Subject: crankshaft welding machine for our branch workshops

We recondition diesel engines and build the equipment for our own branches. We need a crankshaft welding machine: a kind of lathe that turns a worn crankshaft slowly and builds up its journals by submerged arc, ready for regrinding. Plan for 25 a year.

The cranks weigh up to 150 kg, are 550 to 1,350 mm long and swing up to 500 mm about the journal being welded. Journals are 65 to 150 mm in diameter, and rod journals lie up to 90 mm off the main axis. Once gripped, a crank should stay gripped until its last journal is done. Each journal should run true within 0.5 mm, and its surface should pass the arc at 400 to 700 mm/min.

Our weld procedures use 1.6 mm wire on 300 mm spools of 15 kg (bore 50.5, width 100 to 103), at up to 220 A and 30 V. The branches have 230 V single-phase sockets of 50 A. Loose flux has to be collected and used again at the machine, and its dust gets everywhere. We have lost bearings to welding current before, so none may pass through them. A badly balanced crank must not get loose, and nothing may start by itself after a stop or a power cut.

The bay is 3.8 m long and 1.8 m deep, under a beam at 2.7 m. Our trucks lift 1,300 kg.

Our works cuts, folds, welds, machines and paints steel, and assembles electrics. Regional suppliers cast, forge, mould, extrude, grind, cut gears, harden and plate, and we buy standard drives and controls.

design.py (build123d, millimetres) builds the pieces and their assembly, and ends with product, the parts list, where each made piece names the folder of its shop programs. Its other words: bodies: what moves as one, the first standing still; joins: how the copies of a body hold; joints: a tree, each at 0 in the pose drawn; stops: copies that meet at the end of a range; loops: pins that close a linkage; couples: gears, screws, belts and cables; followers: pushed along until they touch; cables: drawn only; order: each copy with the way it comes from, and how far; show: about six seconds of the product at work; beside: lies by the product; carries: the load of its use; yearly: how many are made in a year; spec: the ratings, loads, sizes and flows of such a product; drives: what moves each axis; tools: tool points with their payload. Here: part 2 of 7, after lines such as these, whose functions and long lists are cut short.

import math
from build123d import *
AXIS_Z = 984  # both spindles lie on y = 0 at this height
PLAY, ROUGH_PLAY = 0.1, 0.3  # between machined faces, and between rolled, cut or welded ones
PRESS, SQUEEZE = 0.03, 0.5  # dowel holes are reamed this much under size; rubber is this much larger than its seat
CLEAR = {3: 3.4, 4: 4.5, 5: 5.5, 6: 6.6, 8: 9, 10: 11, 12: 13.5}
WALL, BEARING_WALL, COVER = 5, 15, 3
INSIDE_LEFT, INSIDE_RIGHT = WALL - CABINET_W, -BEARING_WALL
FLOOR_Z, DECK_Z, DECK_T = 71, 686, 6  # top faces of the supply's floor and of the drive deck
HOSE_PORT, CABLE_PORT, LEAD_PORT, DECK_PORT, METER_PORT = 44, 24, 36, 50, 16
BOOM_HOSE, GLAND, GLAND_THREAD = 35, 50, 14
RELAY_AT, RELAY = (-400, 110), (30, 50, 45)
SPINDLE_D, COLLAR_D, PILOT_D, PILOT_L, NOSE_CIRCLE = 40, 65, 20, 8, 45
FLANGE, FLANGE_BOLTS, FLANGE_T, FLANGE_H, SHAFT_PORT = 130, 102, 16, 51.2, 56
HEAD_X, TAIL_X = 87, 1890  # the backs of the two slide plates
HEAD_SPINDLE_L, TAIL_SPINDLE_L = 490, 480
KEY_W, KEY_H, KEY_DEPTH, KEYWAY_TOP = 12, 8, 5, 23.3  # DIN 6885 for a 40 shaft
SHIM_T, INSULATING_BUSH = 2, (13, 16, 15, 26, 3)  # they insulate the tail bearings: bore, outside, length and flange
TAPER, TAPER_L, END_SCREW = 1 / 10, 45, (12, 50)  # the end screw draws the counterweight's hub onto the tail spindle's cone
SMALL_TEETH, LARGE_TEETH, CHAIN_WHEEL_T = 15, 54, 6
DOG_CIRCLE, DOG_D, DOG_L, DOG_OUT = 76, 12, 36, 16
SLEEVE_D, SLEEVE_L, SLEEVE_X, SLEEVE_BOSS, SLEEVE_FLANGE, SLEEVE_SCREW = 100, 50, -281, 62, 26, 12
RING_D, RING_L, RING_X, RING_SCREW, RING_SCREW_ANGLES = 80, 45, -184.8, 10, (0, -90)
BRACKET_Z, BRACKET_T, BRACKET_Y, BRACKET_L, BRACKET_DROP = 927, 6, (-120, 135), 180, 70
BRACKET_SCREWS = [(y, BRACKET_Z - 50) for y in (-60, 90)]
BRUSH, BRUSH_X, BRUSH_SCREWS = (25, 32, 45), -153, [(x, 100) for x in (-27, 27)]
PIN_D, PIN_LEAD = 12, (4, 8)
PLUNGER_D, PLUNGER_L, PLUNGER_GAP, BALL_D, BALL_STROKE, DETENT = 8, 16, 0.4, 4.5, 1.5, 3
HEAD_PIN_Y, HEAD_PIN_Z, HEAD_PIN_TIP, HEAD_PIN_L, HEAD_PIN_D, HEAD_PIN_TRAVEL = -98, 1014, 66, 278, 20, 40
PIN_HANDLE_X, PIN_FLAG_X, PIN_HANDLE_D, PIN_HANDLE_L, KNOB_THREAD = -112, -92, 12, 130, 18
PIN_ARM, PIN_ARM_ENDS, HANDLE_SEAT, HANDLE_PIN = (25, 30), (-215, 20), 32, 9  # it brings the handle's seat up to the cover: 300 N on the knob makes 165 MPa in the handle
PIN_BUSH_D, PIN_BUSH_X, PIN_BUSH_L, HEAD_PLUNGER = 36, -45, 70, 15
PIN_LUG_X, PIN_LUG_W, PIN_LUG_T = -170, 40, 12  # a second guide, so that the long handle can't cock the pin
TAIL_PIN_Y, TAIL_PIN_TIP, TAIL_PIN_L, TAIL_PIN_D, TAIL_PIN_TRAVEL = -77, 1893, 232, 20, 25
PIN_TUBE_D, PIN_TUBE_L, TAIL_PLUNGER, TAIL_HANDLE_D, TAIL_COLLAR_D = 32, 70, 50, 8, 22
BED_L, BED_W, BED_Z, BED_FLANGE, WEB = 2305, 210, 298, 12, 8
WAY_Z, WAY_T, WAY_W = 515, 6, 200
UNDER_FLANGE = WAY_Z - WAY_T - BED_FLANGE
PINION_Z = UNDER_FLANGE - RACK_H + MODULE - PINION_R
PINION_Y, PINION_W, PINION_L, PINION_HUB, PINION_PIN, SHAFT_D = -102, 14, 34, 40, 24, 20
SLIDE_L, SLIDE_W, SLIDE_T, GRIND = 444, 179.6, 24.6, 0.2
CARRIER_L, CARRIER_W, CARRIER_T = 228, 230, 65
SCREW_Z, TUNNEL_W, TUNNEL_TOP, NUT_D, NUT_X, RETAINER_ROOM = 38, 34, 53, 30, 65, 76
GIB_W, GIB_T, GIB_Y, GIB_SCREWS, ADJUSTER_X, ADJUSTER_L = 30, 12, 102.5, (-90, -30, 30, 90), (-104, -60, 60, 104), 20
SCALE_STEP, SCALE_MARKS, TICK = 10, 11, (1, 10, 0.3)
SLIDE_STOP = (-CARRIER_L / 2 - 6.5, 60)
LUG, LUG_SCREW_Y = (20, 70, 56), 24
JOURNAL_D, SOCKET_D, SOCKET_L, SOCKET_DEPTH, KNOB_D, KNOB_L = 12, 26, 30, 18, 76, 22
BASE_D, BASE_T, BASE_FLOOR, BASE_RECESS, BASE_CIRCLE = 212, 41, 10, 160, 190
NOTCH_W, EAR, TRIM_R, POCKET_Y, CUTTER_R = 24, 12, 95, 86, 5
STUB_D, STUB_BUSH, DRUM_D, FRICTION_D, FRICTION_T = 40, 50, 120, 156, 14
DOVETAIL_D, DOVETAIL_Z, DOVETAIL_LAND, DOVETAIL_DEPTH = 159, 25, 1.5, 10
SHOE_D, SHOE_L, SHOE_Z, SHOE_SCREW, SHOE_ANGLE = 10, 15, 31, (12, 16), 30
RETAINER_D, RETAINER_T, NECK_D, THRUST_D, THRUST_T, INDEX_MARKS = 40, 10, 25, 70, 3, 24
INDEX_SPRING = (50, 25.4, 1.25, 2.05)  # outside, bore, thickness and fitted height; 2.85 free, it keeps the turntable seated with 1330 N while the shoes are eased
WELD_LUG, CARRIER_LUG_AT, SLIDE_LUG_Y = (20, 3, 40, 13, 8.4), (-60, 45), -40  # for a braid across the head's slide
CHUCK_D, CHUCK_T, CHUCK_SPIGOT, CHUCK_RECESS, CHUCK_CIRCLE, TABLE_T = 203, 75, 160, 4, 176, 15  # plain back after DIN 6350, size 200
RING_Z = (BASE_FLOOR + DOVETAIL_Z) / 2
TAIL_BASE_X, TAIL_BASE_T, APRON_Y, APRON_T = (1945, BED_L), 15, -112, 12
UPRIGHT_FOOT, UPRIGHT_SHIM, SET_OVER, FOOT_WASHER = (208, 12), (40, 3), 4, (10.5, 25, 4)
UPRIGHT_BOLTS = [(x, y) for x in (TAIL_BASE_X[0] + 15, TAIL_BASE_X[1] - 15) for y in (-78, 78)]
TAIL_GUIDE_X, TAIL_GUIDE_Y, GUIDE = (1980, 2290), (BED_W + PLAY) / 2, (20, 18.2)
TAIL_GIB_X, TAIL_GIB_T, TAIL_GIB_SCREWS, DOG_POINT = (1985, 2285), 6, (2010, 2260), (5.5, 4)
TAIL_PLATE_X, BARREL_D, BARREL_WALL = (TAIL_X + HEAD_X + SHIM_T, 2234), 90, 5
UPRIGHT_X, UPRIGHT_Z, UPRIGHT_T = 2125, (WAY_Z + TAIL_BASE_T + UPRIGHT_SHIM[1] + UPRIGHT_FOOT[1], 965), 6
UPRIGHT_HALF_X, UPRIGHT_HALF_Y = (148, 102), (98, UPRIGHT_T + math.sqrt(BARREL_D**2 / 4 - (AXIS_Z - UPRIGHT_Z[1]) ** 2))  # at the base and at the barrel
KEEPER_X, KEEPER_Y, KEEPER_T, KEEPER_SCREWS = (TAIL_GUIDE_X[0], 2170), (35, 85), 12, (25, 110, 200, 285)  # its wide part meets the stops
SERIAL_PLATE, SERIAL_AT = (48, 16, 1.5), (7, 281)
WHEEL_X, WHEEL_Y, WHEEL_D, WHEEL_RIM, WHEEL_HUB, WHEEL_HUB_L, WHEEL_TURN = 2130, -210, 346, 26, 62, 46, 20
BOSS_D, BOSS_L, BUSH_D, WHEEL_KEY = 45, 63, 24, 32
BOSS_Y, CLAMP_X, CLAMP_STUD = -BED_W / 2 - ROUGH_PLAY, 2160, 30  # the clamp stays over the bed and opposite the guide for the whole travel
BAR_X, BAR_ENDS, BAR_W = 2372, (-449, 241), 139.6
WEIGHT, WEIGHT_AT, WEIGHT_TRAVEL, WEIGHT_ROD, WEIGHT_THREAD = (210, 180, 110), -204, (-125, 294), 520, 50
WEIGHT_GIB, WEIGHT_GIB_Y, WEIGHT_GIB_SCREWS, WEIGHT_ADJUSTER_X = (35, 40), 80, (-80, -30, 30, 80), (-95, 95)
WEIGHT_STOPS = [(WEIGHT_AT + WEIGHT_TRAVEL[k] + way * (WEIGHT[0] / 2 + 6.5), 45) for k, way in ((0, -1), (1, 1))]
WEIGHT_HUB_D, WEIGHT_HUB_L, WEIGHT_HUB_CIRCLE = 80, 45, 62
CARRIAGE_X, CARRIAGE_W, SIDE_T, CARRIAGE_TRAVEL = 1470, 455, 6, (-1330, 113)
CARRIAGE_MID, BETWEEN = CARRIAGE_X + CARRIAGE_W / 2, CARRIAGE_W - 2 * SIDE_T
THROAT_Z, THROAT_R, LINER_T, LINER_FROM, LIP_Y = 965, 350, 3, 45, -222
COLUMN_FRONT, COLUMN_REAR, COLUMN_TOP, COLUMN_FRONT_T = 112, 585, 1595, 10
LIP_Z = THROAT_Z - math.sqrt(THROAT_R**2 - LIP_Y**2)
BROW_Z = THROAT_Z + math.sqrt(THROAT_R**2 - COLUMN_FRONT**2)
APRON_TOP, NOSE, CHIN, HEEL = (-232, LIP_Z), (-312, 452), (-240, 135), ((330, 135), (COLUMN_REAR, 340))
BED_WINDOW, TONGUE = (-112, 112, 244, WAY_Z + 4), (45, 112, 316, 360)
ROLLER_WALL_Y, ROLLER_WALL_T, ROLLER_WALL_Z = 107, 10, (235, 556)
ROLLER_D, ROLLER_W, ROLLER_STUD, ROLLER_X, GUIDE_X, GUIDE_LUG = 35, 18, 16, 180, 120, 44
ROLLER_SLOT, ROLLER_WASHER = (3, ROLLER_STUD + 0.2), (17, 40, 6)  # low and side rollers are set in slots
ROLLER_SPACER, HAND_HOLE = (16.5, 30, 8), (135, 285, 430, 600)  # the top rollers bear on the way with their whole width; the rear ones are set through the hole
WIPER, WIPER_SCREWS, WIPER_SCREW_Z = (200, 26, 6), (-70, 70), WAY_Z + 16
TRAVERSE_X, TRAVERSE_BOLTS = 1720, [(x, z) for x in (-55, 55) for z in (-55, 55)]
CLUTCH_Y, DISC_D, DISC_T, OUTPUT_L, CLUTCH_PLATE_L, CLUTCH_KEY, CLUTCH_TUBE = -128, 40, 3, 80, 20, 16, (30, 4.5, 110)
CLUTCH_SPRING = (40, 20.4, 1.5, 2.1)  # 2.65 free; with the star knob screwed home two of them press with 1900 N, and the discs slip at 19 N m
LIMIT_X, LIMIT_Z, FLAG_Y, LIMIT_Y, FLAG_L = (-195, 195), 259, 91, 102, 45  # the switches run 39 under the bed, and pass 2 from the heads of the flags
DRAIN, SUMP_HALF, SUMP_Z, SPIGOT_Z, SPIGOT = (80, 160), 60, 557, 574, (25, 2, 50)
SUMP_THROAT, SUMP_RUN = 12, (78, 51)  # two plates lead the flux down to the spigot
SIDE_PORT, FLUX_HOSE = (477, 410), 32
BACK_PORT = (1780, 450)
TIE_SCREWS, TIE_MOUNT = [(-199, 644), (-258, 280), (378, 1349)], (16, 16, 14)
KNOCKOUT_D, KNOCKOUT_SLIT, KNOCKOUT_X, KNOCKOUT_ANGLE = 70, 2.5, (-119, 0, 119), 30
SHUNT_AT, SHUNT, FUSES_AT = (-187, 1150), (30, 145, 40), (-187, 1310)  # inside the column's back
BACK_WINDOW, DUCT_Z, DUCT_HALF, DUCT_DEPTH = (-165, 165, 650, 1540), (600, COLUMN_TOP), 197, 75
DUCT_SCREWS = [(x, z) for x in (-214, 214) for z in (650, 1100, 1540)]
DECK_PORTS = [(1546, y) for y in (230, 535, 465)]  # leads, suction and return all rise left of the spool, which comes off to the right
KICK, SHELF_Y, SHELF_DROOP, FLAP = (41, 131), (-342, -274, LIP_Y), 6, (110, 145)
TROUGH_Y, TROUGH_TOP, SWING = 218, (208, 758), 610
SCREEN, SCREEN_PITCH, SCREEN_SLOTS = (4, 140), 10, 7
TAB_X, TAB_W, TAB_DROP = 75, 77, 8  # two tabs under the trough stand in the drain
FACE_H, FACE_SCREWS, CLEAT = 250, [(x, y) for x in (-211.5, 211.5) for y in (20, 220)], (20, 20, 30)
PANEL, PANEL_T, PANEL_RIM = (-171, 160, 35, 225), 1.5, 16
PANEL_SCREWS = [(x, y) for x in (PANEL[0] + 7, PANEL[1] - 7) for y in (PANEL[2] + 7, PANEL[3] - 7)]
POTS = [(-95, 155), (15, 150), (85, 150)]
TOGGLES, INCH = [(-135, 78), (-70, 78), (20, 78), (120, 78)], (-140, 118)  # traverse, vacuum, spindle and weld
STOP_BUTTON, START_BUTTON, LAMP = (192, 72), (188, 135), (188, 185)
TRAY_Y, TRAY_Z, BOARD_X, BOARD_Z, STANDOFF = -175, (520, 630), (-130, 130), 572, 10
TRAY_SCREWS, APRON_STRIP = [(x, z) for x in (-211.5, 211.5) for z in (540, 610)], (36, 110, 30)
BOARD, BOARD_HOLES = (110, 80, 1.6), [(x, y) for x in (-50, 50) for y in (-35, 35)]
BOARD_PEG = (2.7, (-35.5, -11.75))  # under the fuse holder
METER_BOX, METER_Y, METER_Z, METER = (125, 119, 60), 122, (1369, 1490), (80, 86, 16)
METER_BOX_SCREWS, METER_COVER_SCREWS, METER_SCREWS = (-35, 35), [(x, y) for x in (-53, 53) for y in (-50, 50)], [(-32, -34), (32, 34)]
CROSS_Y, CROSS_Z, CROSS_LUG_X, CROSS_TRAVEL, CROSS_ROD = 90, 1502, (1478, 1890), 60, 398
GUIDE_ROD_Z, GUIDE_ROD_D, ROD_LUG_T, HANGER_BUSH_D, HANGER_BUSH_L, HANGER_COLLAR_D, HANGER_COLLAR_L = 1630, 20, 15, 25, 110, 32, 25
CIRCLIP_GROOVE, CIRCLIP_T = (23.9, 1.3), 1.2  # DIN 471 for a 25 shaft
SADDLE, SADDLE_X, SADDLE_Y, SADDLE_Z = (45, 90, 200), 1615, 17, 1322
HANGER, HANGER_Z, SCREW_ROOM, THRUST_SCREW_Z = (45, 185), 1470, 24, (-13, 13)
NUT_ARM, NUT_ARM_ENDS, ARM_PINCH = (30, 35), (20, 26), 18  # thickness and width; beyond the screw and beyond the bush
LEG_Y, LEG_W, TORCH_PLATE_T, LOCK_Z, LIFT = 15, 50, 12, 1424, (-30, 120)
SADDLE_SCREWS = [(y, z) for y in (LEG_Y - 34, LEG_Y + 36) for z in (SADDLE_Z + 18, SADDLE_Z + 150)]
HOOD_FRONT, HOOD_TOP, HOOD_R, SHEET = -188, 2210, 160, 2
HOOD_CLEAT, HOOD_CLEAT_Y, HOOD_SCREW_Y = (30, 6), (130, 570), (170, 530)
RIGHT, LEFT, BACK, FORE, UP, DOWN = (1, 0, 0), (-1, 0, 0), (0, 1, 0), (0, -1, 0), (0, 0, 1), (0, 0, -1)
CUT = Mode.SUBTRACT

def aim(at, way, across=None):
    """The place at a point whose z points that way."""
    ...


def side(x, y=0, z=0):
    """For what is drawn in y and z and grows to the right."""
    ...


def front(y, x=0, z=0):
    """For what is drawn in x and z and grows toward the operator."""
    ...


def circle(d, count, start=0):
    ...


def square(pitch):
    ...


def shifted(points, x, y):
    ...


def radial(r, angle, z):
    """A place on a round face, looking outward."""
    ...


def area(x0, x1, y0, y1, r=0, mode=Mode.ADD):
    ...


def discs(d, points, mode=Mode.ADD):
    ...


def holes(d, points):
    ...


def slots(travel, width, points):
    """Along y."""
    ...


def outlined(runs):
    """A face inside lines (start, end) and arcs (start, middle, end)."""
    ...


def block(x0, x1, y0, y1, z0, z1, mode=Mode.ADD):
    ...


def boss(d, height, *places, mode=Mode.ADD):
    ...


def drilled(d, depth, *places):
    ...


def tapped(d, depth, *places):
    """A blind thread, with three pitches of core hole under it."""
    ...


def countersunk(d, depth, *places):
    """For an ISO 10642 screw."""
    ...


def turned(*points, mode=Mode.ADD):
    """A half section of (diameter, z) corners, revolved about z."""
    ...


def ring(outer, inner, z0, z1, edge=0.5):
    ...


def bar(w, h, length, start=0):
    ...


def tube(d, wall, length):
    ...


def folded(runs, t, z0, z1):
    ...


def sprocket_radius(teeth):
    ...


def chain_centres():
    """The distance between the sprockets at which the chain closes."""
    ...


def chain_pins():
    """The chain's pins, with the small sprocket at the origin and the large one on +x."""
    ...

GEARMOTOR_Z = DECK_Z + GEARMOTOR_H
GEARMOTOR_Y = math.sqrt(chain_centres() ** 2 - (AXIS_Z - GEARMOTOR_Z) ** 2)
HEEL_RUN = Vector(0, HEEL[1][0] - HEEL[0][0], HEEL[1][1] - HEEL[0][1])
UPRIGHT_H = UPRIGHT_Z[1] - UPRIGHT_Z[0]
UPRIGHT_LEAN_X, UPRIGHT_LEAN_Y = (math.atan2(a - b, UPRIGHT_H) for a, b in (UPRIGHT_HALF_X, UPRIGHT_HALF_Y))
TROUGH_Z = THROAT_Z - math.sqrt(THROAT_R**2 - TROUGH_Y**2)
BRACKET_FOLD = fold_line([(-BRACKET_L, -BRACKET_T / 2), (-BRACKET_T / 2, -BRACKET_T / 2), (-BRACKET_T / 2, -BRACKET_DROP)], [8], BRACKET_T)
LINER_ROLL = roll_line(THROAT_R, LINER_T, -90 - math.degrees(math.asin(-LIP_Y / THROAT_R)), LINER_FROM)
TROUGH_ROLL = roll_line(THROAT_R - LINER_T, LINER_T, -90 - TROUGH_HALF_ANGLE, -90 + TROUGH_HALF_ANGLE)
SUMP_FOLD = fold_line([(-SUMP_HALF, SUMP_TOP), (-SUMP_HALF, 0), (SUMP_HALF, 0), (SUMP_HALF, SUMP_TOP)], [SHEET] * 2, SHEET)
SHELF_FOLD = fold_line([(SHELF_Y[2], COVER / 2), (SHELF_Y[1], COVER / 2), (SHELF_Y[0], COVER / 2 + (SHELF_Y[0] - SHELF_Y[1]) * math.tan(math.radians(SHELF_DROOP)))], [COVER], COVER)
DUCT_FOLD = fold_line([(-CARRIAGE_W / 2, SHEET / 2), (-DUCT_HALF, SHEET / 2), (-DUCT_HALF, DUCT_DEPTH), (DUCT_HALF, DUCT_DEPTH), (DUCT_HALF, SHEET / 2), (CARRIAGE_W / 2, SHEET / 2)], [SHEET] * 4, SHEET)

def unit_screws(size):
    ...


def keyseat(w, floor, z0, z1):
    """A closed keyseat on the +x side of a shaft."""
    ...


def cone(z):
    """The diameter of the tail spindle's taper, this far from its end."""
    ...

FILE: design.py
def make_drive_sleeve():  # the chain wheel is bolted between its flange and the hub
    bore, step = SPINDLE_D + 0.04, SLEEVE_L - SLEEVE_FLANGE
    with BuildPart() as sleeve:
        turned((bore, 0.5), (bore + 1, 0), (SLEEVE_BOSS - 2, 0), (SLEEVE_BOSS, 1), (SLEEVE_BOSS, step), (SLEEVE_D, step), (SLEEVE_D, SLEEVE_L), (bore, SLEEVE_L))
        block(0, KEYWAY_TOP, -KEY_W / 2 - PLAY / 2, KEY_W / 2 + PLAY / 2, 0, SLEEVE_L, CUT)
        drilled(DOG_D - PRESS, DOG_L - DOG_OUT + 2, *[(x, y, SLEEVE_L) for x, y in circle(DOG_CIRCLE, 3, DOG_TURN)])
        drilled(CLEAR[6], SLEEVE_FLANGE, *[(x, y, SLEEVE_L) for x, y in circle(DOG_CIRCLE, 3, DOG_TURN + 30)])
        drilled(8, SLEEVE_BOSS / 2 - 10, radial(SLEEVE_BOSS / 2, -90, SLEEVE_SCREW))
    return sleeve.part


def seat_angle(centre, radius, teeth):
    """Where the first roller sits on that sprocket, in the chain's frame."""
    pin = next(p - centre for p in chain_pins() if abs((p - centre).length - radius) < 1e-6)
    return math.degrees(math.atan2(pin.Y, pin.X)) % (360 / teeth)


CHAIN_TILT = math.degrees(math.atan2(GEARMOTOR_Y, AXIS_Z - GEARMOTOR_Z))
SMALL_TURN = seat_angle(Vector(), sprocket_radius(SMALL_TEETH), SMALL_TEETH)
DOG_TURN = CHAIN_TILT - 90 + seat_angle(Vector(chain_centres(), 0), sprocket_radius(LARGE_TEETH), LARGE_TEETH)


def make_slip_ring():
    with BuildPart() as slip:
        ring(RING_D, SPINDLE_D + 0.01, 0, RING_L, 1)
        drilled(8, RING_D / 2 - 10, *[radial(RING_D / 2, angle, RING_SCREW) for angle in RING_SCREW_ANGLES])
    return slip.part


SENSOR_AT = [(RING_X + RING_SCREW, 0), (PIN_FLAG_X, HEAD_PIN_Y)]


def make_brush_bracket():
    with BuildPart() as bracket:
        folded(BRACKET_FOLD, BRACKET_T, -BRACKET_Y[1], -BRACKET_Y[0])
        drilled(12, BRACKET_T, *[aim((x - INSIDE_RIGHT, 0, -y), BACK) for x, y in SENSOR_AT])
        drilled(6, BRACKET_T, *[aim((BRUSH_X + x - INSIDE_RIGHT, 0, -y), BACK) for x, y in BRUSH_SCREWS])
        drilled(CLEAR[8], BRACKET_T, *[aim((0, z - BRACKET_Z, -y), RIGHT) for y, z in BRACKET_SCREWS])
    return bracket.part


def make_head_pin():
    """z runs from the tip back into the cabinet."""
    tip, body = PIN_D - 0.05, HEAD_PIN_D - 0.05
    with BuildPart() as pin:
        turned((0, 0), (tip - PIN_LEAD[0], 0), (tip, PIN_LEAD[1]), (tip, 22), (body - 2, 22), (body, 23), (body, HEAD_PIN_L - 1), (body - 2, HEAD_PIN_L), (0, HEAD_PIN_L))
        drilled(6, HEAD_PIN_D, *[radial(HEAD_PIN_D / 2, 90, HEAD_PIN_TIP - x) for x in (PIN_HANDLE_X, PIN_FLAG_X)])
        drilled(DETENT, DETENT, *[radial(HEAD_PIN_D / 2, 90, HEAD_PIN_TIP - PIN_BUSH_X - HEAD_PLUNGER + out) for out in (0, HEAD_PIN_TRAVEL)])
    return pin.part


ARM_CROSS_PINS = [(0, 0), (0, PIN_ARM_ENDS[0] + HANDLE_SEAT - HANDLE_PIN)]


def make_pin_arm():
    """x lies along the head pin."""
    width, height = PIN_ARM
    with BuildPart() as arm:
        block(-width / 2, width / 2, *PIN_ARM_ENDS, -height / 2, height / 2)
        drilled(HEAD_PIN_D, width, side(width / 2))
        drilled(6, height, *[(x, y, height / 2) for x, y in ARM_CROSS_PINS])
        drilled(PIN_HANDLE_D, HANDLE_SEAT + 2, front(PIN_ARM_ENDS[0]))
    return arm.part


def make_pin_handle():
    """Threaded M12 for its knob."""
    with BuildPart() as handle:
        boss(PIN_HANDLE_D, PIN_HANDLE_L, Pos(0, 0, -PIN_HANDLE_L))
        drilled(6, PIN_HANDLE_D, radial(PIN_HANDLE_D / 2, 90, HANDLE_PIN - PIN_HANDLE_L))
    return handle.part


def make_pin_lug():
    with BuildPart() as lug:
        with BuildSketch():
            area(-PIN_LUG_W / 2, PIN_LUG_W / 2, BRACKET_Z - HEAD_PIN_Z, 0)
            Circle(PIN_LUG_W / 2)
            holes(BUSH_D, [(0, 0)])
        extrude(amount=PIN_LUG_T)
    return lug.part


def make_pin_bush():
    with BuildPart() as bush:
        turned((0, 0), (PIN_BUSH_D - 1, 0), (PIN_BUSH_D, 0.5), (PIN_BUSH_D, PIN_BUSH_L - 0.5), (PIN_BUSH_D - 1, PIN_BUSH_L), (0, PIN_BUSH_L))
        drilled(BUSH_D, PIN_BUSH_L, (0, 0, PIN_BUSH_L))
        drilled(PLUNGER_D, PIN_BUSH_D / 2, radial(PIN_BUSH_D / 2, 0, HEAD_PLUNGER))
    return bush.part


# Offset heads

PIN_HOLES = [(-HEAD_PIN_Y, AXIS_Z - HEAD_PIN_Z), (-TAIL_PIN_Y, 0), (0, TAIL_PIN_Y)]  # the first two pin head and tail with their slides parallel
SLIDE_LUG, CARRIER_LUG = aim((-SLIDE_L / 2, SLIDE_LUG_Y, SLIDE_T / 2), LEFT, BACK), aim((-CARRIER_L / 2, *CARRIER_LUG_AT), LEFT, BACK)
SCALE_X = [-CARRIER_L / 2 + SCALE_STEP * k for k in range(SCALE_MARKS)]


def lug_screws(x):
    return [aim((x, y, SLIDE_T / 2), RIGHT) for y in (-LUG_SCREW_Y, LUG_SCREW_Y)]


def make_slide_plate():
    with BuildPart() as plate:
        block(-SLIDE_L / 2, SLIDE_L / 2, -SLIDE_W / 2, SLIDE_W / 2, 0, SLIDE_T)
        drilled(PILOT_D, SLIDE_T, (0, 0, SLIDE_T))
        countersunk(10, SLIDE_T, *[(x, y, SLIDE_T) for x, y in circle(NOSE_CIRCLE, 4, 45)])
        drilled(PIN_D + 0.5, SLIDE_T, *[(x, y, SLIDE_T) for x, y in PIN_HOLES])
        drilled(8, SLIDE_T, (*SLIDE_STOP, SLIDE_T))
        tapped(8, 18, *lug_screws(SLIDE_L / 2), SLIDE_LUG)
        with BuildSketch(Plane.XY.offset(SLIDE_T)):  # the offset scale
            with Locations(*[(x, SLIDE_W / 2 - TICK[1]) for x in SCALE_X]):
                SlotCenterToCenter(TICK[1], TICK[0], rotation=90)
        extrude(amount=-TICK[2], mode=CUT)
    return plate.part


SLOT_W, SLOT_H = SLIDE_W + PLAY, SLIDE_T + PLAY
GIB_POINTS = [(x, y) for y in (-GIB_Y, GIB_Y) for x in GIB_SCREWS]
ADJUSTERS = [aim((x, way * SLOT_W / 2, SLIDE_T / 2), (0, way, 0)) for way in (-1, 1) for x in ADJUSTER_X]
HOLD_POINTS = [(x, y) for x, y in GIB_POINTS if abs(x) == max(GIB_SCREWS)]  # drilled right through, to hold it on the mill


def make_carrier():
    half = CARRIER_L / 2
    with BuildPart() as carrier:
        block(-half, half, -CARRIER_W / 2, CARRIER_W / 2, 0, CARRIER_T)
        block(-half, half, -SLOT_W / 2, SLOT_W / 2, 0, SLOT_H, CUT)
        block(-half, half, -TUNNEL_W / 2, TUNNEL_W / 2, 0, TUNNEL_TOP, CUT)
        drilled(RETAINER_ROOM, CARRIER_T, (0, 0, CARRIER_T))
        drilled(NUT_D, CARRIER_T, (NUT_X, 0, CARRIER_T))
        countersunk(10, CARRIER_T, *[aim((x, y, SLOT_H), DOWN) for x, y in circle(BASE_CIRCLE, 4, 45)])
        tapped(8, 22, *[aim((x, y, 0), DOWN) for x, y in GIB_POINTS])
        drilled(6.8, CARRIER_T, *[(x, y, CARRIER_T) for x, y in HOLD_POINTS])
        drilled(10, (CARRIER_W - SLOT_W) / 2, aim((0, -CARRIER_W / 2, SLIDE_T / 2), FORE))
        boss(6, (CARRIER_W - SLOT_W) / 2, *ADJUSTERS, mode=CUT)
        tapped(8, 18, CARRIER_LUG)
    return carrier.part


def make_gib():
    with BuildPart() as gib:
        block(-CARRIER_L / 2, CARRIER_L / 2, CARRIER_W / 2 - GIB_W, CARRIER_W / 2, -GIB_T, 0)
        countersunk(8, GIB_T, *[aim((x, GIB_Y, -GIB_T), DOWN) for x in GIB_SCREWS])
    return gib.part


def make_screw_lug():
    with BuildPart() as lug:
        block(0, LUG[0], -LUG[1] / 2, LUG[1] / 2, 0, LUG[2])
        drilled(JOURNAL_D, LUG[0], aim((LUG[0], 0, SCREW_Z), RIGHT))
        drilled(CLEAR[8], LUG[0], *lug_screws(LUG[0]))
    return lug.part


KNOB_Z = LUG[0] + 2 * PLAY


def make_screw_journal():
    """The head of a length of M16 rod; z = 0 bears on the lug."""
    d, end = JOURNAL_D - 0.04, KNOB_Z + KNOB_L
    with BuildPart() as journal:
        turned((0, -SOCKET_L), (SOCKET_D - 2, -SOCKET_L), (SOCKET_D, 1 - SOCKET_L), (SOCKET_D, 0), (d, 0), (d, end - 0.5), (d - 1, end), (0, end))
        tapped(16, SOCKET_DEPTH + 1, aim((0, 0, -SOCKET_L), DOWN))
        tapped(8, 13, (0, 0, end))
        drilled(5, SOCKET_D / 2, radial(SOCKET_D / 2, 0, 9 - SOCKET_L))
    return journal.part


def make_screw_knob():
    with BuildPart() as knob:
        turned((JOURNAL_D, 0.5), (JOURNAL_D + 1, 0), (29, 0), (30, 0.5), (30, 12), (KNOB_D - 4, 12), (KNOB_D, 14), (KNOB_D, KNOB_L - 2), (KNOB_D - 4, KNOB_L), (JOURNAL_D, KNOB_L))
        drilled(6, 15, radial(15, 0, 6))
    return knob.part


NUT_Z = SLOT_H + 1


def make_offset_nut():
    d = NUT_D - 0.05
    with BuildPart() as nut:
        turned((0, NUT_Z), (d - 1, NUT_Z), (d, NUT_Z + 0.5), (d, CARRIER_T - 1), (d - 1, CARRIER_T - 0.5), (0, CARRIER_T - 0.5))
        drilled(16, NUT_D, radial(NUT_D / 2, 0, SCREW_Z))
    return nut.part


SHOE_SCREWS, SHOE_BORE = [radial(BASE_D / 2, SHOE_ANGLE + 120 * k, SHOE_Z) for k in range(3)], SHOE_D + 0.2


def make_chuck_base():
    r = BASE_D / 2
    with BuildPart() as base:
        turned((STUB_BUSH, 0), (BASE_D - 2, 0), (BASE_D, 1), (BASE_D, BASE_T - 2), (BASE_D - 4, BASE_T), (BASE_RECESS, BASE_T), (BASE_RECESS, BASE_FLOOR), (STUB_BUSH + 1, BASE_FLOOR), (STUB_BUSH, BASE_FLOOR - 0.5))
        with BuildSketch(Plane.XY.offset(BASE_FLOOR)):
            area(0, r, -NOTCH_W / 2, NOTCH_W / 2)  # for the index lock screw
            area(-NOTCH_W / 2, NOTCH_W / 2, 0, r)  # for the friction ring's arm
            for way in (-1, 1):  # room for the trim screws
                area(*sorted((way * (NOTCH_W / 2 + EAR), way * r)), POCKET_Y, r + 20, CUTTER_R)
        extrude(amount=BASE_T, mode=CUT)
        drilled(8, EAR, *[aim((way * (NOTCH_W / 2 + EAR), TRIM_R, RING_Z), (way, 0, 0)) for way in (-1, 1)])
        drilled(10, BASE_T, *[(x, y, BASE_T) for x, y in circle(BASE_CIRCLE, 4, 45)])
        drilled(SHOE_SCREW[0], SHOE_SCREW[1] + 3, *SHOE_SCREWS)
        drilled(SHOE_BORE, r - DOVETAIL_D / 2 + 1, *SHOE_SCREWS)
    return base.part


def make_clamp_shoe():
    """z = 0 meets its screw; its bevel lies on the dovetail, with the tip toward +x."""
    with BuildPart() as shoe:
        shank(SHOE_D, SHOE_L + SHOE_D)
        split(bisect_by=Plane(origin=(0, 0, -SHOE_L), z_dir=(1, 0, 1)))
    return shoe.part


def make_index_bush():
    with BuildPart() as bush:
        ring(STUB_BUSH + 0.05, STUB_D, 0, BASE_FLOOR)
    return bush.part


def make_friction_ring():
    with BuildPart() as friction:
        ring(FRICTION_D, DRUM_D, -FRICTION_T / 2, FRICTION_T / 2)
        drilled(8, 25, radial(FRICTION_D / 2, 0, 0))
        drilled(8 - PRESS, 25, radial(FRICTION_D / 2, 90, 0))
    return friction.part


NECK_L = THRUST_T + INDEX_SPRING[3]
DOVETAIL = (DOVETAIL_D - 2 * DOVETAIL_DEPTH, DOVETAIL_Z + DOVETAIL_LAND + DOVETAIL_DEPTH - BASE_T, 0)  # its floor's diameter and ends


def make_turntable():
    """z = 0 is drawn onto the chuck base; both faces are left bare, as the welding current crosses them."""
    stub, drum, spigot, shoulder = STUB_D - PLAY, DRUM_D - PLAY, CHUCK_SPIGOT - 0.03, BASE_FLOOR + 0.5 - BASE_T
    neck, step, end, collar, top = NECK_D - PLAY, 0.5 - BASE_T, -BASE_T - NECK_L, DOVETAIL_Z - BASE_T, TABLE_T + CHUCK_RECESS - 0.5
    with BuildPart() as table:
        turned((0, end), (neck - 1, end), (neck, end + 0.5), (neck, step), (stub - 2, step), (stub, step + 1), (stub, shoulder), (drum - 2, shoulder), (drum, shoulder + 1), (drum, collar),
               (DOVETAIL_D, collar), (DOVETAIL_D, collar + DOVETAIL_LAND), DOVETAIL[:2], (DOVETAIL[0], 0), (CHUCK_D, 0), (CHUCK_D, TABLE_T), (spigot, TABLE_T), (spigot, top - 1), (spigot - 2, top), (0, top))
        tapped(12, 24, aim((0, 0, end), DOWN))
        drilled(10, TABLE_T, *[(x, y, TABLE_T) for x, y in circle(CHUCK_CIRCLE, 3, 60)])
        with BuildSketch():  # index marks in the rim
            with PolarLocations(CHUCK_D / 2, INDEX_MARKS):
                SlotCenterToCenter(2 * TICK[0], TICK[0])
        extrude(amount=1.5 * TICK[0], mode=CUT)
    return table.part


def make_thrust_washer():
    with BuildPart() as disc:
        with BuildSketch():
            Circle(THRUST_D / 2)
            holes(NECK_D + ROUGH_PLAY, [(0, 0)])
        extrude(amount=THRUST_T)
    return disc.part


def make_retainer():
    with BuildPart() as disc:
        turned((0, 0), (RETAINER_D - 1, 0), (RETAINER_D, 0.5), (RETAINER_D, RETAINER_T - 1), (RETAINER_D - 2, RETAINER_T), (0, RETAINER_T))
        countersunk(12, RETAINER_T, (0, 0, RETAINER_T))
    return disc.part


# Tailstock and counterweight

def make_tail_base():
    with BuildPart() as base:
        with BuildSketch():
            area(*TAIL_BASE_X, APRON_Y - APRON_T, TAIL_GUIDE_Y + GUIDE[0], 4)
            holes(10, UPRIGHT_BOLTS)
        extrude(amount=TAIL_BASE_T)
    return base.part


def make_upright_shim():
    """x = 0 is flush with the base's end; it slides in past the eased bolts."""
    (width, thick), reach = UPRIGHT_SHIM, UPRIGHT_BOLTS[0][0] - TAIL_BASE_X[0]
    with BuildPart() as shim:
        with BuildSketch():
            area(0, width, -UPRIGHT_FOOT[0] / 2, UPRIGHT_FOOT[0] / 2, 4)
            with Locations(*[(reach + width / 2, y) for _, y in UPRIGHT_BOLTS[:2]]):
                SlotCenterToCenter(width, CLEAR[10], mode=CUT)
        extrude(amount=thick)
    return shim.part


def make_upright_foot():
    with BuildPart() as foot:
        with BuildSketch():
            area(*TAIL_BASE_X, -UPRIGHT_FOOT[0] / 2, UPRIGHT_FOOT[0] / 2, 4)
            slots(2 * SET_OVER, CLEAR[10], UPRIGHT_BOLTS)
            holes(30, [(UPRIGHT_X, 0)])  # vent
        extrude(amount=UPRIGHT_FOOT[1])
    return foot.part


def make_upright_side():
    height = UPRIGHT_H / math.cos(UPRIGHT_LEAN_Y)
    with BuildPart() as plate:
        with BuildSketch():
            Polygon((-UPRIGHT_HALF_X[0], 0), (UPRIGHT_HALF_X[0], 0), (UPRIGHT_HALF_X[1], height), (-UPRIGHT_HALF_X[1], height), align=None)
        extrude(amount=UPRIGHT_T)
    return plate.part

def make_upright_end():
    height = UPRIGHT_H / math.cos(UPRIGHT_LEAN_X)
    low, high = (y - UPRIGHT_T - 0.2 for y in UPRIGHT_HALF_Y)
    with BuildPart() as plate:
        with BuildSketch():
            Polygon((-low, 0), (low, 0), (high + 1, height - 10), (-high - 1, height - 10), align=None)
            holes(BARREL_D + 2, [(0, (AXIS_Z - UPRIGHT_Z[0]) / math.cos(UPRIGHT_LEAN_X))])
        extrude(amount=UPRIGHT_T)
    return plate.part


BARREL_L = TAIL_PLATE_X[1] - TAIL_PLATE_X[0] - BEARING_WALL


def make_barrel():
    with BuildPart() as barrel:
        tube(BARREL_D, BARREL_WALL, BARREL_L)
    return barrel.part


def bearing_plate(ear):
    with BuildPart() as plate:
        with BuildSketch():
            RectangleRounded(FLANGE, FLANGE, 6)
            if ear:
                area(TAIL_PIN_Y - 22, 0, -35, 35, 12)
                holes(TAIL_PIN_D, [(TAIL_PIN_Y, 0)])
            holes(SHAFT_PORT, [(0, 0)])
            holes(12, square(FLANGE_BOLTS))
        extrude(amount=BEARING_WALL)
    return plate.part


def make_pin_plate():
    return bearing_plate(True)


def make_bearing_plate():
    return bearing_plate(False)


def make_bearing_shim():  # it keeps the welding current out of all four bearings
    with BuildPart() as shim:
        with BuildSketch():
            RectangleRounded(FLANGE, FLANGE, 14)
            holes(SHAFT_PORT, [(0, 0)])
            holes(CLEAR[12], square(FLANGE_BOLTS))
        extrude(amount=SHIM_T)
    return shim.part


def make_serial_plate():
    with BuildPart() as plate:
        with BuildSketch():
            SlotOverall(*SERIAL_PLATE[:2])
        extrude(amount=SERIAL_PLATE[2])
    return plate.part


def make_pin_tube():
    with BuildPart() as guide:
        ring(PIN_TUBE_D, TAIL_PIN_D, 0, PIN_TUBE_L)
        drilled(PLUNGER_D, PIN_TUBE_D / 2, radial(PIN_TUBE_D / 2, 0, TAIL_PLUNGER))
    return guide.part


TAIL_HANDLE_X = TAIL_PLATE_X[0] + BEARING_WALL + PIN_TUBE_L + TAIL_PIN_TRAVEL + TAIL_HANDLE_D / 2
TAIL_PIN_GROOVES = [(TAIL_PIN_D - 2, z - DETENT / 2, z + DETENT / 2) for z in (TAIL_PLATE_X[0] + BEARING_WALL + TAIL_PLUNGER - TAIL_PIN_TIP + out for out in (0, TAIL_PIN_TRAVEL))]


def make_tail_pin():
    """From quenched and tempered bar. Left in by mistake, it stalls the drive at 500 MPa."""
    tip, body, neck, collar = PIN_D - 0.05, TAIL_PIN_D - 0.05, TAIL_PIN_TRAVEL + GIB_T, TAIL_PLATE_X[0] - TAIL_PIN_TIP
    with BuildPart() as pin:
        turned((0, 0), (tip - PIN_LEAD[0], 0), (tip, PIN_LEAD[1]), (tip, neck), (TAIL_COLLAR_D, neck), (TAIL_COLLAR_D, collar), (body, collar), (body, TAIL_PIN_L - 1), (body - 2, TAIL_PIN_L), (0, TAIL_PIN_L))
        for d, z0, z1 in TAIL_PIN_GROOVES:
            turned((d, z0), (TAIL_PIN_D, z0), (TAIL_PIN_D, z1), (d, z1), mode=CUT)
        drilled(TAIL_HANDLE_D - PRESS, TAIL_PIN_D, radial(TAIL_PIN_D / 2, 0, TAIL_HANDLE_X - TAIL_PIN_TIP))
    return pin.part


CLAMP_Z = UNDER_FLANGE + BED_FLANGE / 2


def make_tail_apron():
    with BuildPart() as apron:
        with BuildSketch():
            area(*TAIL_GUIDE_X, WAY_Z - 28, WAY_Z)
            area(WHEEL_X - 35, WHEEL_X + 35, PINION_Z, WAY_Z)
            discs(70, [(WHEEL_X, PINION_Z)])
            holes(BOSS_D + 0.4, [(WHEEL_X, PINION_Z)])
            holes(12, [(CLAMP_X, CLAMP_Z)])
            holes(8, [(x, CLAMP_Z) for x in TAIL_GIB_SCREWS])
        extrude(amount=APRON_T)
    return apron.part


def make_tail_gib():  # it hangs on two set screws, which take up the play; the clamp presses it on the bed
    with BuildPart() as gib:
        block(*TAIL_GIB_X, -BED_FLANGE / 2, BED_FLANGE / 2, 0, TAIL_GIB_T)
        drilled(DOG_POINT[0] + ROUGH_PLAY, TAIL_GIB_T, *[(x, 0, TAIL_GIB_T) for x in TAIL_GIB_SCREWS])
    return gib.part


def make_wheel_boss():
    with BuildPart() as sleeve:
        ring(BOSS_D, BUSH_D, 0, BOSS_L)
    return sleeve.part


def make_tail_guide():
    with BuildPart() as guide:
        with BuildSketch():
            area(0, TAIL_GUIDE_X[1] - TAIL_GUIDE_X[0], -GUIDE[1], 0)
        extrude(amount=GUIDE[0])
        drilled(8, GUIDE[1], *[aim((x, 0, GUIDE[0] / 2), BACK) for x in KEEPER_SCREWS])
    return guide.part


KEEPER_POINTS = [(TAIL_GUIDE_X[0] + x, TAIL_GUIDE_Y + GUIDE[0] / 2) for x in KEEPER_SCREWS]


def make_keeper():
    with BuildPart() as keeper:
        with BuildSketch():
            for along, inner in zip((KEEPER_X, TAIL_GUIDE_X), KEEPER_Y):
                area(*along, inner, TAIL_GUIDE_Y + GUIDE[0], 2)
            holes(CLEAR[8], KEEPER_POINTS)
        extrude(amount=KEEPER_T)
    return keeper.part


WHEEL_SEAT = PINION_Y - WHEEL_Y - WHEEL_HUB_L / 2  # from the pinion's face to the handwheel's hub


def make_wheel_shaft():
    """z runs from the pinion's front face toward the operator."""
    d, collar, end = SHAFT_D - 0.04, PINION_Y - BOSS_Y + BOSS_L + 3 + ROUGH_PLAY, WHEEL_SEAT + WHEEL_HUB_L
    with BuildPart() as shaft:
        turned((0, -PINION_L), (d - 2, -PINION_L), (d, 1 - PINION_L), (d, collar), (30, collar), (30, WHEEL_SEAT), (d, WHEEL_SEAT), (d, end - 1), (d - 2, end), (0, end))
        keyseat(6, SHAFT_D / 2 - 3.5, WHEEL_SEAT + 7, WHEEL_SEAT + 7 + WHEEL_KEY)
        drilled(6, SHAFT_D, radial(SHAFT_D / 2, 0, -PINION_PIN))
    return shaft.part


HANDLE_R = (WHEEL_D - WHEEL_RIM) / 2
HANDLE_PAD = WHEEL_RIM / 2 + 3


def handwheel_casting():
    half, end = WHEEL_HUB_L / 2, WHEEL_HUB / 2 - 4
    with BuildPart() as casting:
        Torus(HANDLE_R, WHEEL_RIM / 2, rotation=(0, 0, 45))
        with BuildSketch(Plane.XZ.rotated((0, 0, 45))):
            outlined([((0, -half), (end, -half)), ((end, -half), (WHEEL_HUB / 2, 0), (end, half)), ((end, half), (0, half)), ((0, half), (0, -half))])
        revolve(axis=Axis.Z)
        fillet(casting.edges().filter_by(GeomType.CIRCLE).filter_by(lambda edge: abs(edge.radius - end) < 0.01), 3)
        with BuildSketch(*[Rot(0, 0, 90 * k) * side(15) for k in range(4)]):
            Ellipse(12, 8)
        extrude(amount=HANDLE_R - 15)
        fillet(casting.edges().filter_by(GeomType.BSPLINE), 3)
        with Locations((HANDLE_R, 0, 0)):
            Cone(11, 10, HANDLE_PAD, align=(Align.CENTER, Align.CENTER, Align.MIN))
    return casting.part


def make_handwheel():
    with BuildPart() as wheel:
        add(handwheel_casting())
        drilled(SHAFT_D, WHEEL_HUB_L, (0, 0, WHEEL_HUB_L / 2))
        block(0, SHAFT_D / 2 + 2.8, -3, 3, -WHEEL_HUB_L, WHEEL_HUB_L, CUT)  # DIN 6885, 6 x 6
        drilled(6, WHEEL_HUB / 2, radial(WHEEL_HUB / 2, 45, 0))
        tapped(8, 14, (HANDLE_R, 0, HANDLE_PAD))
    return wheel.part


def make_weight_hub():
    draw, mouth = BAR_X - TAIL_X - TAIL_SPINDLE_L, -WEIGHT_HUB_L  # the spindle ends this far short of the bar
    small, large = cone(1 - draw), cone(WEIGHT_HUB_L - 1 - draw)
    with BuildPart() as hub:
        turned((large, mouth + 1), (large + 2, mouth), (WEIGHT_HUB_D - 2, mouth), (WEIGHT_HUB_D, mouth + 1), (WEIGHT_HUB_D, -1), (WEIGHT_HUB_D - 2, 0), (small + 2, 0), (small, -1))
        block(0, KEYWAY_TOP, -KEY_W / 2, KEY_W / 2, -WEIGHT_HUB_L, 0, CUT)
        tapped(8, 19, *circle(WEIGHT_HUB_CIRCLE, 4, 45))
    return hub.part


def make_weight_bar():
    with BuildPart() as plate:
        block(*BAR_ENDS, -BAR_W / 2, BAR_W / 2, 0, SLIDE_T)
        countersunk(8, SLIDE_T, *[(x, y, SLIDE_T) for x, y in circle(WEIGHT_HUB_CIRCLE, 4, 45)])
        countersunk(END_SCREW[0], SLIDE_T, (0, 0, SLIDE_T))
        drilled(8, SLIDE_T, *[(x, y, SLIDE_T) for x, y in WEIGHT_STOPS])
        tapped(8, 18, *lug_screws(BAR_ENDS[1]))
    return plate.part


def make_counterweight():
    length, width, thick = WEIGHT
    with BuildPart() as weight:
        block(-length / 2, length / 2, -width / 2, width / 2, SLOT_H, SLOT_H + thick)
        drilled(16, length, aim((length / 2, 0, SCREW_Z), RIGHT))
        drilled(20, length - WEIGHT_THREAD - 6, aim((-length / 2, 0, SCREW_Z), LEFT))
        with Locations(aim((length / 2 - WEIGHT_THREAD - 6, 0, SCREW_Z), RIGHT)):  # the drill's point
            Cone(10, 0, 6, align=(Align.CENTER, Align.CENTER, Align.MIN), mode=CUT)
        tapped(8, 19, *[aim((x, y, SLOT_H), DOWN) for y in (-WEIGHT_GIB_Y, WEIGHT_GIB_Y) for x in WEIGHT_GIB_SCREWS])
    return weight.part


WEIGHT_ADJUSTERS = [aim((x, (BAR_W + PLAY) / 2, SLIDE_T / 2), BACK) for x in WEIGHT_ADJUSTER_X]


def make_weight_gib():
    half, outside = WEIGHT[0] / 2, WEIGHT[1] / 2
    with BuildPart() as gib:
        block(-half, half, outside - WEIGHT_GIB[0], outside, SLOT_H - WEIGHT_GIB[1], SLOT_H)
        block(-half, half, 0, (BAR_W + PLAY) / 2, 0, SLOT_H, CUT)
        drilled(CLEAR[8], WEIGHT_GIB[1], *[(x, WEIGHT_GIB_Y, SLOT_H) for x in WEIGHT_GIB_SCREWS])
        drilled(10, outside - BAR_W / 2, aim((0, outside, SLIDE_T / 2), BACK))
        boss(6, outside - BAR_W / 2, *WEIGHT_ADJUSTERS, mode=CUT)
    return gib.part


# Carriage

METER_POINTS = [(METER_Y + METER_BOX[2] / 2, z) for z in METER_Z]


def carriage_side(left):
    with BuildPart() as plate:
        with BuildSketch():
            with BuildLine():
                top = COLUMN_TOP - DECK_T
                Polyline((LIP_Y, LIP_Z), APRON_TOP, NOSE, CHIN, *HEEL, (COLUMN_REAR, top), (COLUMN_FRONT, top), (COLUMN_FRONT, BROW_Z))
                ThreePointArc((COLUMN_FRONT, BROW_Z), (THROAT_R, THROAT_Z), (LIP_Y, LIP_Z))
            make_face()
            area(*BED_WINDOW, 3, CUT)
            area(*TONGUE)  # meets the travel stops
            holes(5, [(y, WIPER_SCREW_Z) for y in WIPER_SCREWS])
            if left:
                holes(GLAND + 0.3, [SIDE_PORT])
                holes(METER_PORT, METER_POINTS)
                holes(CLEAR[5], [(y, z + up) for y, z in METER_POINTS for up in METER_BOX_SCREWS] + TIE_SCREWS)
            else:
                area(*HAND_HOLE, 30, CUT)
        extrude(amount=SIDE_T)
    return plate.part


def make_left_side():
    return carriage_side(True)


def make_right_side():
    return carriage_side(False)


TOP_ROLLER_Z = {-1: WAY_Z + ROLLER_D / 2 + ROUGH_PLAY, 1: WAY_Z + ROLLER_D / 2}  # the column's weight lies on the rear pair and lifts the front
LOW_ROLLER_Z, GUIDE_Y = BED_Z - ROLLER_D / 2, (BED_W + ROLLER_D + ROUGH_PLAY) / 2


def roller_wall(at_front):
    with BuildPart() as wall:
        with BuildSketch():
            area(-BETWEEN / 2, BETWEEN / 2, *ROLLER_WALL_Z)
            for x in (-GUIDE_X, GUIDE_X):
                area(x - GUIDE_LUG / 2, x + GUIDE_LUG / 2, UNDER_FLANGE - 40, ROLLER_WALL_Z[1] + 10, 3, CUT)
            holes(ROLLER_STUD, [(x, TOP_ROLLER_Z[-1 if at_front else 1]) for x in (-ROLLER_X, ROLLER_X)])
            if at_front:
                slots(*ROLLER_SLOT, [(x, LOW_ROLLER_Z) for x in (-ROLLER_X, ROLLER_X)])
                holes(BUSH_D, [(TRAVERSE_X - CARRIAGE_MID, PINION_Z)])
                holes(6, shifted(TRAVERSE_BOLTS, TRAVERSE_X - CARRIAGE_MID, PINION_Z))
            else:
                holes(12, [(x, LIMIT_Z) for x in LIMIT_X])
        extrude(amount=ROLLER_WALL_T)
    return wall.part


def make_front_roller_wall():
    return roller_wall(True)


def make_rear_roller_wall():
    return roller_wall(False)


def make_guide_lug():
    with BuildPart() as lug:
        with BuildSketch():
            area((PLAY - GUIDE_LUG) / 2, (GUIDE_LUG - PLAY) / 2, -20, 22, 2)
            slots(*ROLLER_SLOT, [(0, 0)])
        extrude(amount=ROLLER_WALL_T)
    return lug.part


def make_roller_spacer():
    bore, outside, thick = ROLLER_SPACER
    with BuildPart() as spacer:
        tube(outside, (outside - bore) / 2, thick)
    return spacer.part


def knockout():
    """A ring of slits, which leaves its disc on four bridges."""
    with BuildSketch(mode=Mode.PRIVATE) as slits:
        Circle(KNOCKOUT_D / 2)
        Circle(KNOCKOUT_D / 2 - KNOCKOUT_SLIT, mode=CUT)
        for turn in (0, 90):
            Rectangle(2 * KNOCKOUT_D, LINER_T, rotation=turn, mode=CUT)
    return slits.sketch


def make_throat_liner():
    with BuildPart() as liner:
        folded(LINER_ROLL, LINER_T, -BETWEEN / 2, BETWEEN / 2)
        rolled_slot(THROAT_R, 0, *DRAIN)
        with BuildSketch(*[radial(THROAT_R - LINER_T, KNOCKOUT_ANGLE, x) for x in KNOCKOUT_X]):
            add(knockout())
        extrude(amount=3 * LINER_T, mode=CUT)
    return liner.part


def rolled_slot(radius, along, width, length):
    """A slot through the bottom of a rolled sheet, square to its skin."""
    with BuildSketch(mode=Mode.PRIVATE) as wedge:
        Polygon((0, 0), *[Vector(0, -1.1 * radius).rotate(Axis.Z, math.degrees((along + way * width / 2) / radius)) for way in (-1, 1)], align=None)
    extrude(wedge.sketch, length / 2, dir=UP, both=True, mode=CUT)


def make_sump():
    with BuildPart() as sump:
        folded(SUMP_FOLD, SHEET, -BETWEEN / 2, BETWEEN / 2)
        drilled(SPIGOT[0] - 2 * SPIGOT[1], SHEET, aim((SUMP_HALF + SHEET / 2, SPIGOT_Z - SUMP_Z, 0), RIGHT))
    return sump.part


def make_sump_slope():
    half = SUMP_HALF - SHEET / 2 - 0.25
    with BuildPart() as plate:
        with BuildSketch() as outline:
            area(-half, half, 0, math.hypot(*SUMP_RUN))
            chamfer(outline.vertices().group_by(Axis.Y)[0], 2 * SHEET)
        extrude(amount=SHEET)
    return plate.part


def make_spigot():
    with BuildPart() as spigot:
        tube(*SPIGOT)
    return spigot.part


THRUST_SCREWS = [(CROSS_LUG_X[1] + LUG[0] / 2, CROSS_Z + z) for z in THRUST_SCREW_Z]
COLUMN_UNIT_SCREWS = shifted(unit_screws(SHUNT), *SHUNT_AT) + shifted(unit_screws(RELAY), *FUSES_AT)


def make_column_front():
    with BuildPart() as plate:
        with BuildSketch():
            area(-BETWEEN / 2, BETWEEN / 2, BROW_Z, COLUMN_TOP - DECK_T)
            holes(6, shifted(THRUST_SCREWS, -CARRIAGE_MID, 0))
        extrude(amount=COLUMN_FRONT_T)
    return plate.part


def make_column_back():
    with BuildPart() as plate:
        with BuildSketch():
            area(-BETWEEN / 2, BETWEEN / 2, HEEL[1][1], COLUMN_TOP - DECK_T)
            area(*BACK_WINDOW, 20, CUT)
            holes(5, DUCT_SCREWS)
            holes(4, COLUMN_UNIT_SCREWS)
            holes(HOSE_PORT, shifted([BACK_PORT], -CARRIAGE_MID, 0))
        extrude(amount=WALL)
    return plate.part


HOOD_SCREWS = [(CARRIAGE_MID + way * (CARRIAGE_W / 2 - SHEET - HOOD_CLEAT[0] / 2 - 2), y) for way in (-1, 1) for y in HOOD_SCREW_Y]


def make_column_top():
    with BuildPart() as deck:
        with BuildSketch():
            area(CARRIAGE_X, CARRIAGE_X + CARRIAGE_W, COLUMN_FRONT, COLUMN_REAR)
            holes(DECK_PORT, DECK_PORTS)
            holes(6, HOOD_SCREWS)
        extrude(amount=DECK_T)
    return deck.part


def make_rear_duct():
    with BuildPart() as duct:
        folded(DUCT_FOLD, SHEET, *DUCT_Z)
        drilled(CLEAR[6], SHEET, *[aim((x, SHEET, z), BACK) for x, z in DUCT_SCREWS])
    return duct.part


def make_kick_plate():
    with BuildPart() as plate:
        with BuildSketch():
            area(-BETWEEN / 2, BETWEEN / 2, *KICK)
        extrude(amount=WALL)
    return plate.part


def make_carriage_floor():
    with BuildPart() as floor:
        with BuildSketch():
            area(-BETWEEN / 2, BETWEEN / 2, CHIN[0], HEEL[0][0] + 45)
        extrude(amount=COVER)
    return floor.part


def make_heel_plate():
    with BuildPart() as plate:
        with BuildSketch():
            area(-BETWEEN / 2, BETWEEN / 2, COVER, HEEL_RUN.length - WALL)
        extrude(amount=COVER)
    return plate.part


def make_shelf():
    with BuildPart() as shelf:
        folded(SHELF_FOLD, COVER, -CARRIAGE_W / 2, CARRIAGE_W / 2)
        fillet(shelf.edges().filter_by(lambda edge: abs(edge.length - COVER) < 0.01).group_by(Axis.X)[0], 8)
    return shelf.part


def make_spatter_flap():
    with BuildPart() as flap:
        with BuildSketch() as outline:
            area(0, FLAP[0], 0, FLAP[1])
            fillet(outline.vertices().group_by(Axis.X)[-1], 8)
        extrude(amount=COVER)
    return flap.part


def make_face_cleat():
    with BuildPart() as cleat:
        bar(*CLEAT, -CLEAT[2] / 2)
        drilled(6, CLEAT[1], aim((0, CLEAT[1] / 2, 0), BACK))
    return cleat.part


def make_apron_face():
    with BuildPart() as face:
        with BuildSketch():
            area(0.5 - BETWEEN / 2, BETWEEN / 2 - 0.5, 0, FACE_H)
            area(PANEL[0] + PANEL_RIM, PANEL[1] - PANEL_RIM, PANEL[2] + PANEL_RIM, PANEL[3] - PANEL_RIM, 4, CUT)
            holes(38, [(TRAVERSE_X - CARRIAGE_MID, -9)])  # clears the traverse clutch
            holes(CLEAR[6], FACE_SCREWS)
            holes(3, PANEL_SCREWS)
            holes(22.3, [STOP_BUTTON])
            holes(12.2, [START_BUTTON, LAMP])
        extrude(amount=COVER)
    return face.part


def make_control_panel():
    with BuildPart() as panel:
        with BuildSketch():
            area(*PANEL, 3)
            holes(3.6, PANEL_SCREWS)
            holes(10.2, POTS)
            holes(12.2, [*TOGGLES, INCH])
        extrude(amount=PANEL_T)
        with BuildSketch(Plane.XY.offset(PANEL_T)):  # the dials' ticks
            with Locations(*POTS):
                with PolarLocations(27, 11, -60, 300, endpoint=True):
                    Rectangle(6, 0.2)
        extrude(amount=-TICK[2], mode=CUT)
    return panel.part


BOARD_POINTS = [p for x in BOARD_X for p in shifted(BOARD_HOLES, x, BOARD_Z)]
STRIP_SCREWS = [(along, BOARD_Z) for _, along in unit_screws(APRON_STRIP)]


def make_board_tray():  # it comes out for setting the front rollers
    with BuildPart() as tray:
        with BuildSketch():
            area(1 - BETWEEN / 2, BETWEEN / 2 - 1, *TRAY_Z)
            holes(3, BOARD_POINTS)
            holes(4, STRIP_SCREWS)
            holes(CLEAR[6], TRAY_SCREWS)
        extrude(amount=COVER)
    return tray.part


def make_speed_board():
    with BuildPart() as board:
        with BuildSketch():
            RectangleRounded(*BOARD[:2], 2)
            holes(3.2, BOARD_HOLES)
            holes(BOARD_PEG[0], BOARD_PEG[1:])
        extrude(amount=BOARD[2])
    return board.part


def make_wiper():
    with BuildPart() as felt:
        with BuildSketch():
            area(-WIPER[0] / 2, WIPER[0] / 2, WAY_Z, WAY_Z + WIPER[1])
            holes(CLEAR[5], [(y, WIPER_SCREW_Z) for y in WIPER_SCREWS])
        extrude(amount=WIPER[2])
    return felt.part


def make_wiper_strip():
    with BuildPart() as strip:
        with BuildSketch():
            area(-WIPER[0] / 2, WIPER[0] / 2, WAY_Z + 4, WAY_Z + WIPER[1], 2)
            holes(CLEAR[5], [(y, WIPER_SCREW_Z) for y in WIPER_SCREWS])
        extrude(amount=SHEET)
    return strip.part


CLUTCH_PLATE_Z = PINION_Y - CLUTCH_Y + 2 * DISC_T + OUTPUT_L  # from the pinion's face
CLUTCH_KEY_Z = CLUTCH_PLATE_Z + CLUTCH_PLATE_L / 2
CLUTCH_END = CLUTCH_PLATE_Z + CLUTCH_PLATE_L + 2 * CLUTCH_SPRING[3] + CLUTCH_TUBE[2]


def make_traverse_shaft():
    """z runs from the pinion's front face toward the operator."""
    d, collar, end = SHAFT_D - 0.04, PINION_Y - CLUTCH_Y, CLUTCH_END
    with BuildPart() as shaft:
        turned((0, -PINION_L), (d - 2, -PINION_L), (d, 1 - PINION_L), (d, collar - 7.5), (45, collar - 7.5), (45, collar), (d, collar), (d, end - 1), (d - 2, end), (0, end))
        keyseat(6, SHAFT_D / 2 - 3.5, CLUTCH_KEY_Z - CLUTCH_KEY / 2, CLUTCH_KEY_Z + CLUTCH_KEY / 2)
        tapped(12, 32, (0, 0, end))
        drilled(6, SHAFT_D, radial(SHAFT_D / 2, 0, -PINION_PIN))
    return shaft.part


def make_clutch_plate():  # keyed, so that a slipping clutch can't turn the star knob
    with BuildPart() as plate:
        ring(DISC_D, SHAFT_D, 0, CLUTCH_PLATE_L, 0.3)
        block(0, SHAFT_D / 2 + 2.8, -3 - PLAY / 2, 3 + PLAY / 2, 0, CLUTCH_PLATE_L, CUT)
    return plate.part


def make_clutch_tube():
    with BuildPart() as sleeve:
        tube(*CLUTCH_TUBE)
    return sleeve.part


def make_meter_cover():
    with BuildPart() as cover:
        with BuildSketch():
            RectangleRounded(*METER_BOX[:2], 6)
            holes(61, [(0, 0)])
            holes(CLEAR[4], METER_COVER_SCREWS + METER_SCREWS)
        extrude(amount=SHEET)
    return cover.part


def make_trough_floor():
    with BuildPart() as floor:
        folded(TROUGH_ROLL, LINER_T, LINER_T - CARRIAGE_W / 2, CARRIAGE_W / 2 - LINER_T)
        for k in range(SCREEN_SLOTS):  # slag stays on this screen
            rolled_slot(THROAT_R, (k - (SCREEN_SLOTS - 1) / 2) * SCREEN_PITCH, *SCREEN)
    return floor.part


def make_trough_tab():
    with BuildPart() as tab:
        with BuildSketch():
            area(-TAB_W / 2, TAB_W / 2, -THROAT_R - TAB_DROP, TAB_DROP - THROAT_R, 2)
            Circle(THROAT_R, mode=CUT)
        extrude(amount=LINER_T)
    return tab.part


def make_trough_cheek():
    top_y, top_z = TROUGH_TOP
    with BuildPart() as cheek:
        with BuildSketch():
            with BuildLine():
                ThreePointArc((-TROUGH_Y, TROUGH_Z), (0, THROAT_Z - THROAT_R), (TROUGH_Y, TROUGH_Z))
                Line((TROUGH_Y, TROUGH_Z), TROUGH_TOP)
                ThreePointArc(TROUGH_TOP, (0, AXIS_Z - SWING / 2 - 1), (-top_y, top_z))
                Line((-top_y, top_z), (-TROUGH_Y, TROUGH_Z))
            make_face()
        extrude(amount=LINER_T)
    return cheek.part


TROUGH_RUN = Vector(0, TROUGH_Y - TROUGH_TOP[0], TROUGH_TOP[1] - TROUGH_Z)


def make_trough_end():
    with BuildPart() as end:
        with BuildSketch():
            area(LINER_T - CARRIAGE_W / 2, CARRIAGE_W / 2 - LINER_T, LINER_T, TROUGH_RUN.length)
        extrude(amount=LINER_T)
    return end.part


# Torch head

def cross_lug(bore, screws=()):
    with BuildPart() as lug:
        with BuildSketch():
            area(-20, COLUMN_FRONT - CROSS_Y, -20, 20)
            holes(bore, [(0, 0)])
        extrude(amount=LUG[0])
        for z in screws:
            drilled(7.5, COLUMN_FRONT - CROSS_Y + 20, aim((-20, z, LUG[0] / 2), LEFT))
    return lug.part


def make_thrust_lug():
    """Its screws are tightened with the nut wound up to it, which lines it up."""
    return cross_lug(JOURNAL_D, THRUST_SCREW_Z)


def make_tail_lug():
    return cross_lug(18.5)


def make_rod_lug():
    foot = COLUMN_TOP - GUIDE_ROD_Z
    with BuildPart() as lug:
        with BuildSketch():
            Polygon((-20, foot), (80, foot), (80, foot + 15), (20, 22), (-20, 22), align=None)
            holes(GUIDE_ROD_D, [(0, 0)])
        extrude(amount=ROD_LUG_T)
        drilled(6, 22, aim((0, 22, ROD_LUG_T / 2), BACK))
    return lug.part


GUIDE_ROD_L = HANGER_BUSH_L + 2 * (CROSS_TRAVEL + ROD_LUG_T)


def make_saddle():
    """x from its left face, y from its middle, z from its underside."""
    thick, depth, height = SADDLE
    leg = LEG_Y - SADDLE_Y
    with BuildPart() as saddle:
        block(0, thick, -depth / 2, depth / 2, 0, height)
        block(thick - TORCH_PLATE_T - 2 * ROUGH_PLAY, thick, leg - LEG_W / 2 - ROUGH_PLAY, leg + LEG_W / 2 + ROUGH_PLAY, 0, height, CUT)
        drilled(10, thick, aim((0, leg, LOCK_Z - SADDLE_Z), LEFT))
        tapped(6, 13, *[aim((thick, y - SADDLE_Y, z - SADDLE_Z), RIGHT) for y, z in SADDLE_SCREWS])
    return saddle.part


HANGER_Y, SADDLE_TOP = SADDLE_Y + (SADDLE[1] + HANGER[0]) / 2, SADDLE_Z + SADDLE[2]
HANGER_BUSH_X, SADDLE_BACK = SADDLE_X - HANGER_COLLAR_L, SADDLE_Y + SADDLE[1] / 2
CIRCLIP_Z = HANGER_COLLAR_L + SADDLE[0] + PLAY + NUT_ARM[0]
HANGER_GROOVE = (CIRCLIP_GROOVE[0], CIRCLIP_Z, CIRCLIP_Z + CIRCLIP_GROOVE[1])


def make_hanger():  # it turns on its bush, clear of the column and of the cross screw
    with BuildPart() as hanger:
        bar(SADDLE[0], *HANGER)
        for d, z in ((HANGER_BUSH_D, GUIDE_ROD_Z), (SCREW_ROOM, CROSS_Z)):
            drilled(d, SADDLE[0], aim((SADDLE[0] / 2, CROSS_Y - HANGER_Y, z - HANGER_Z), RIGHT))
    return hanger.part
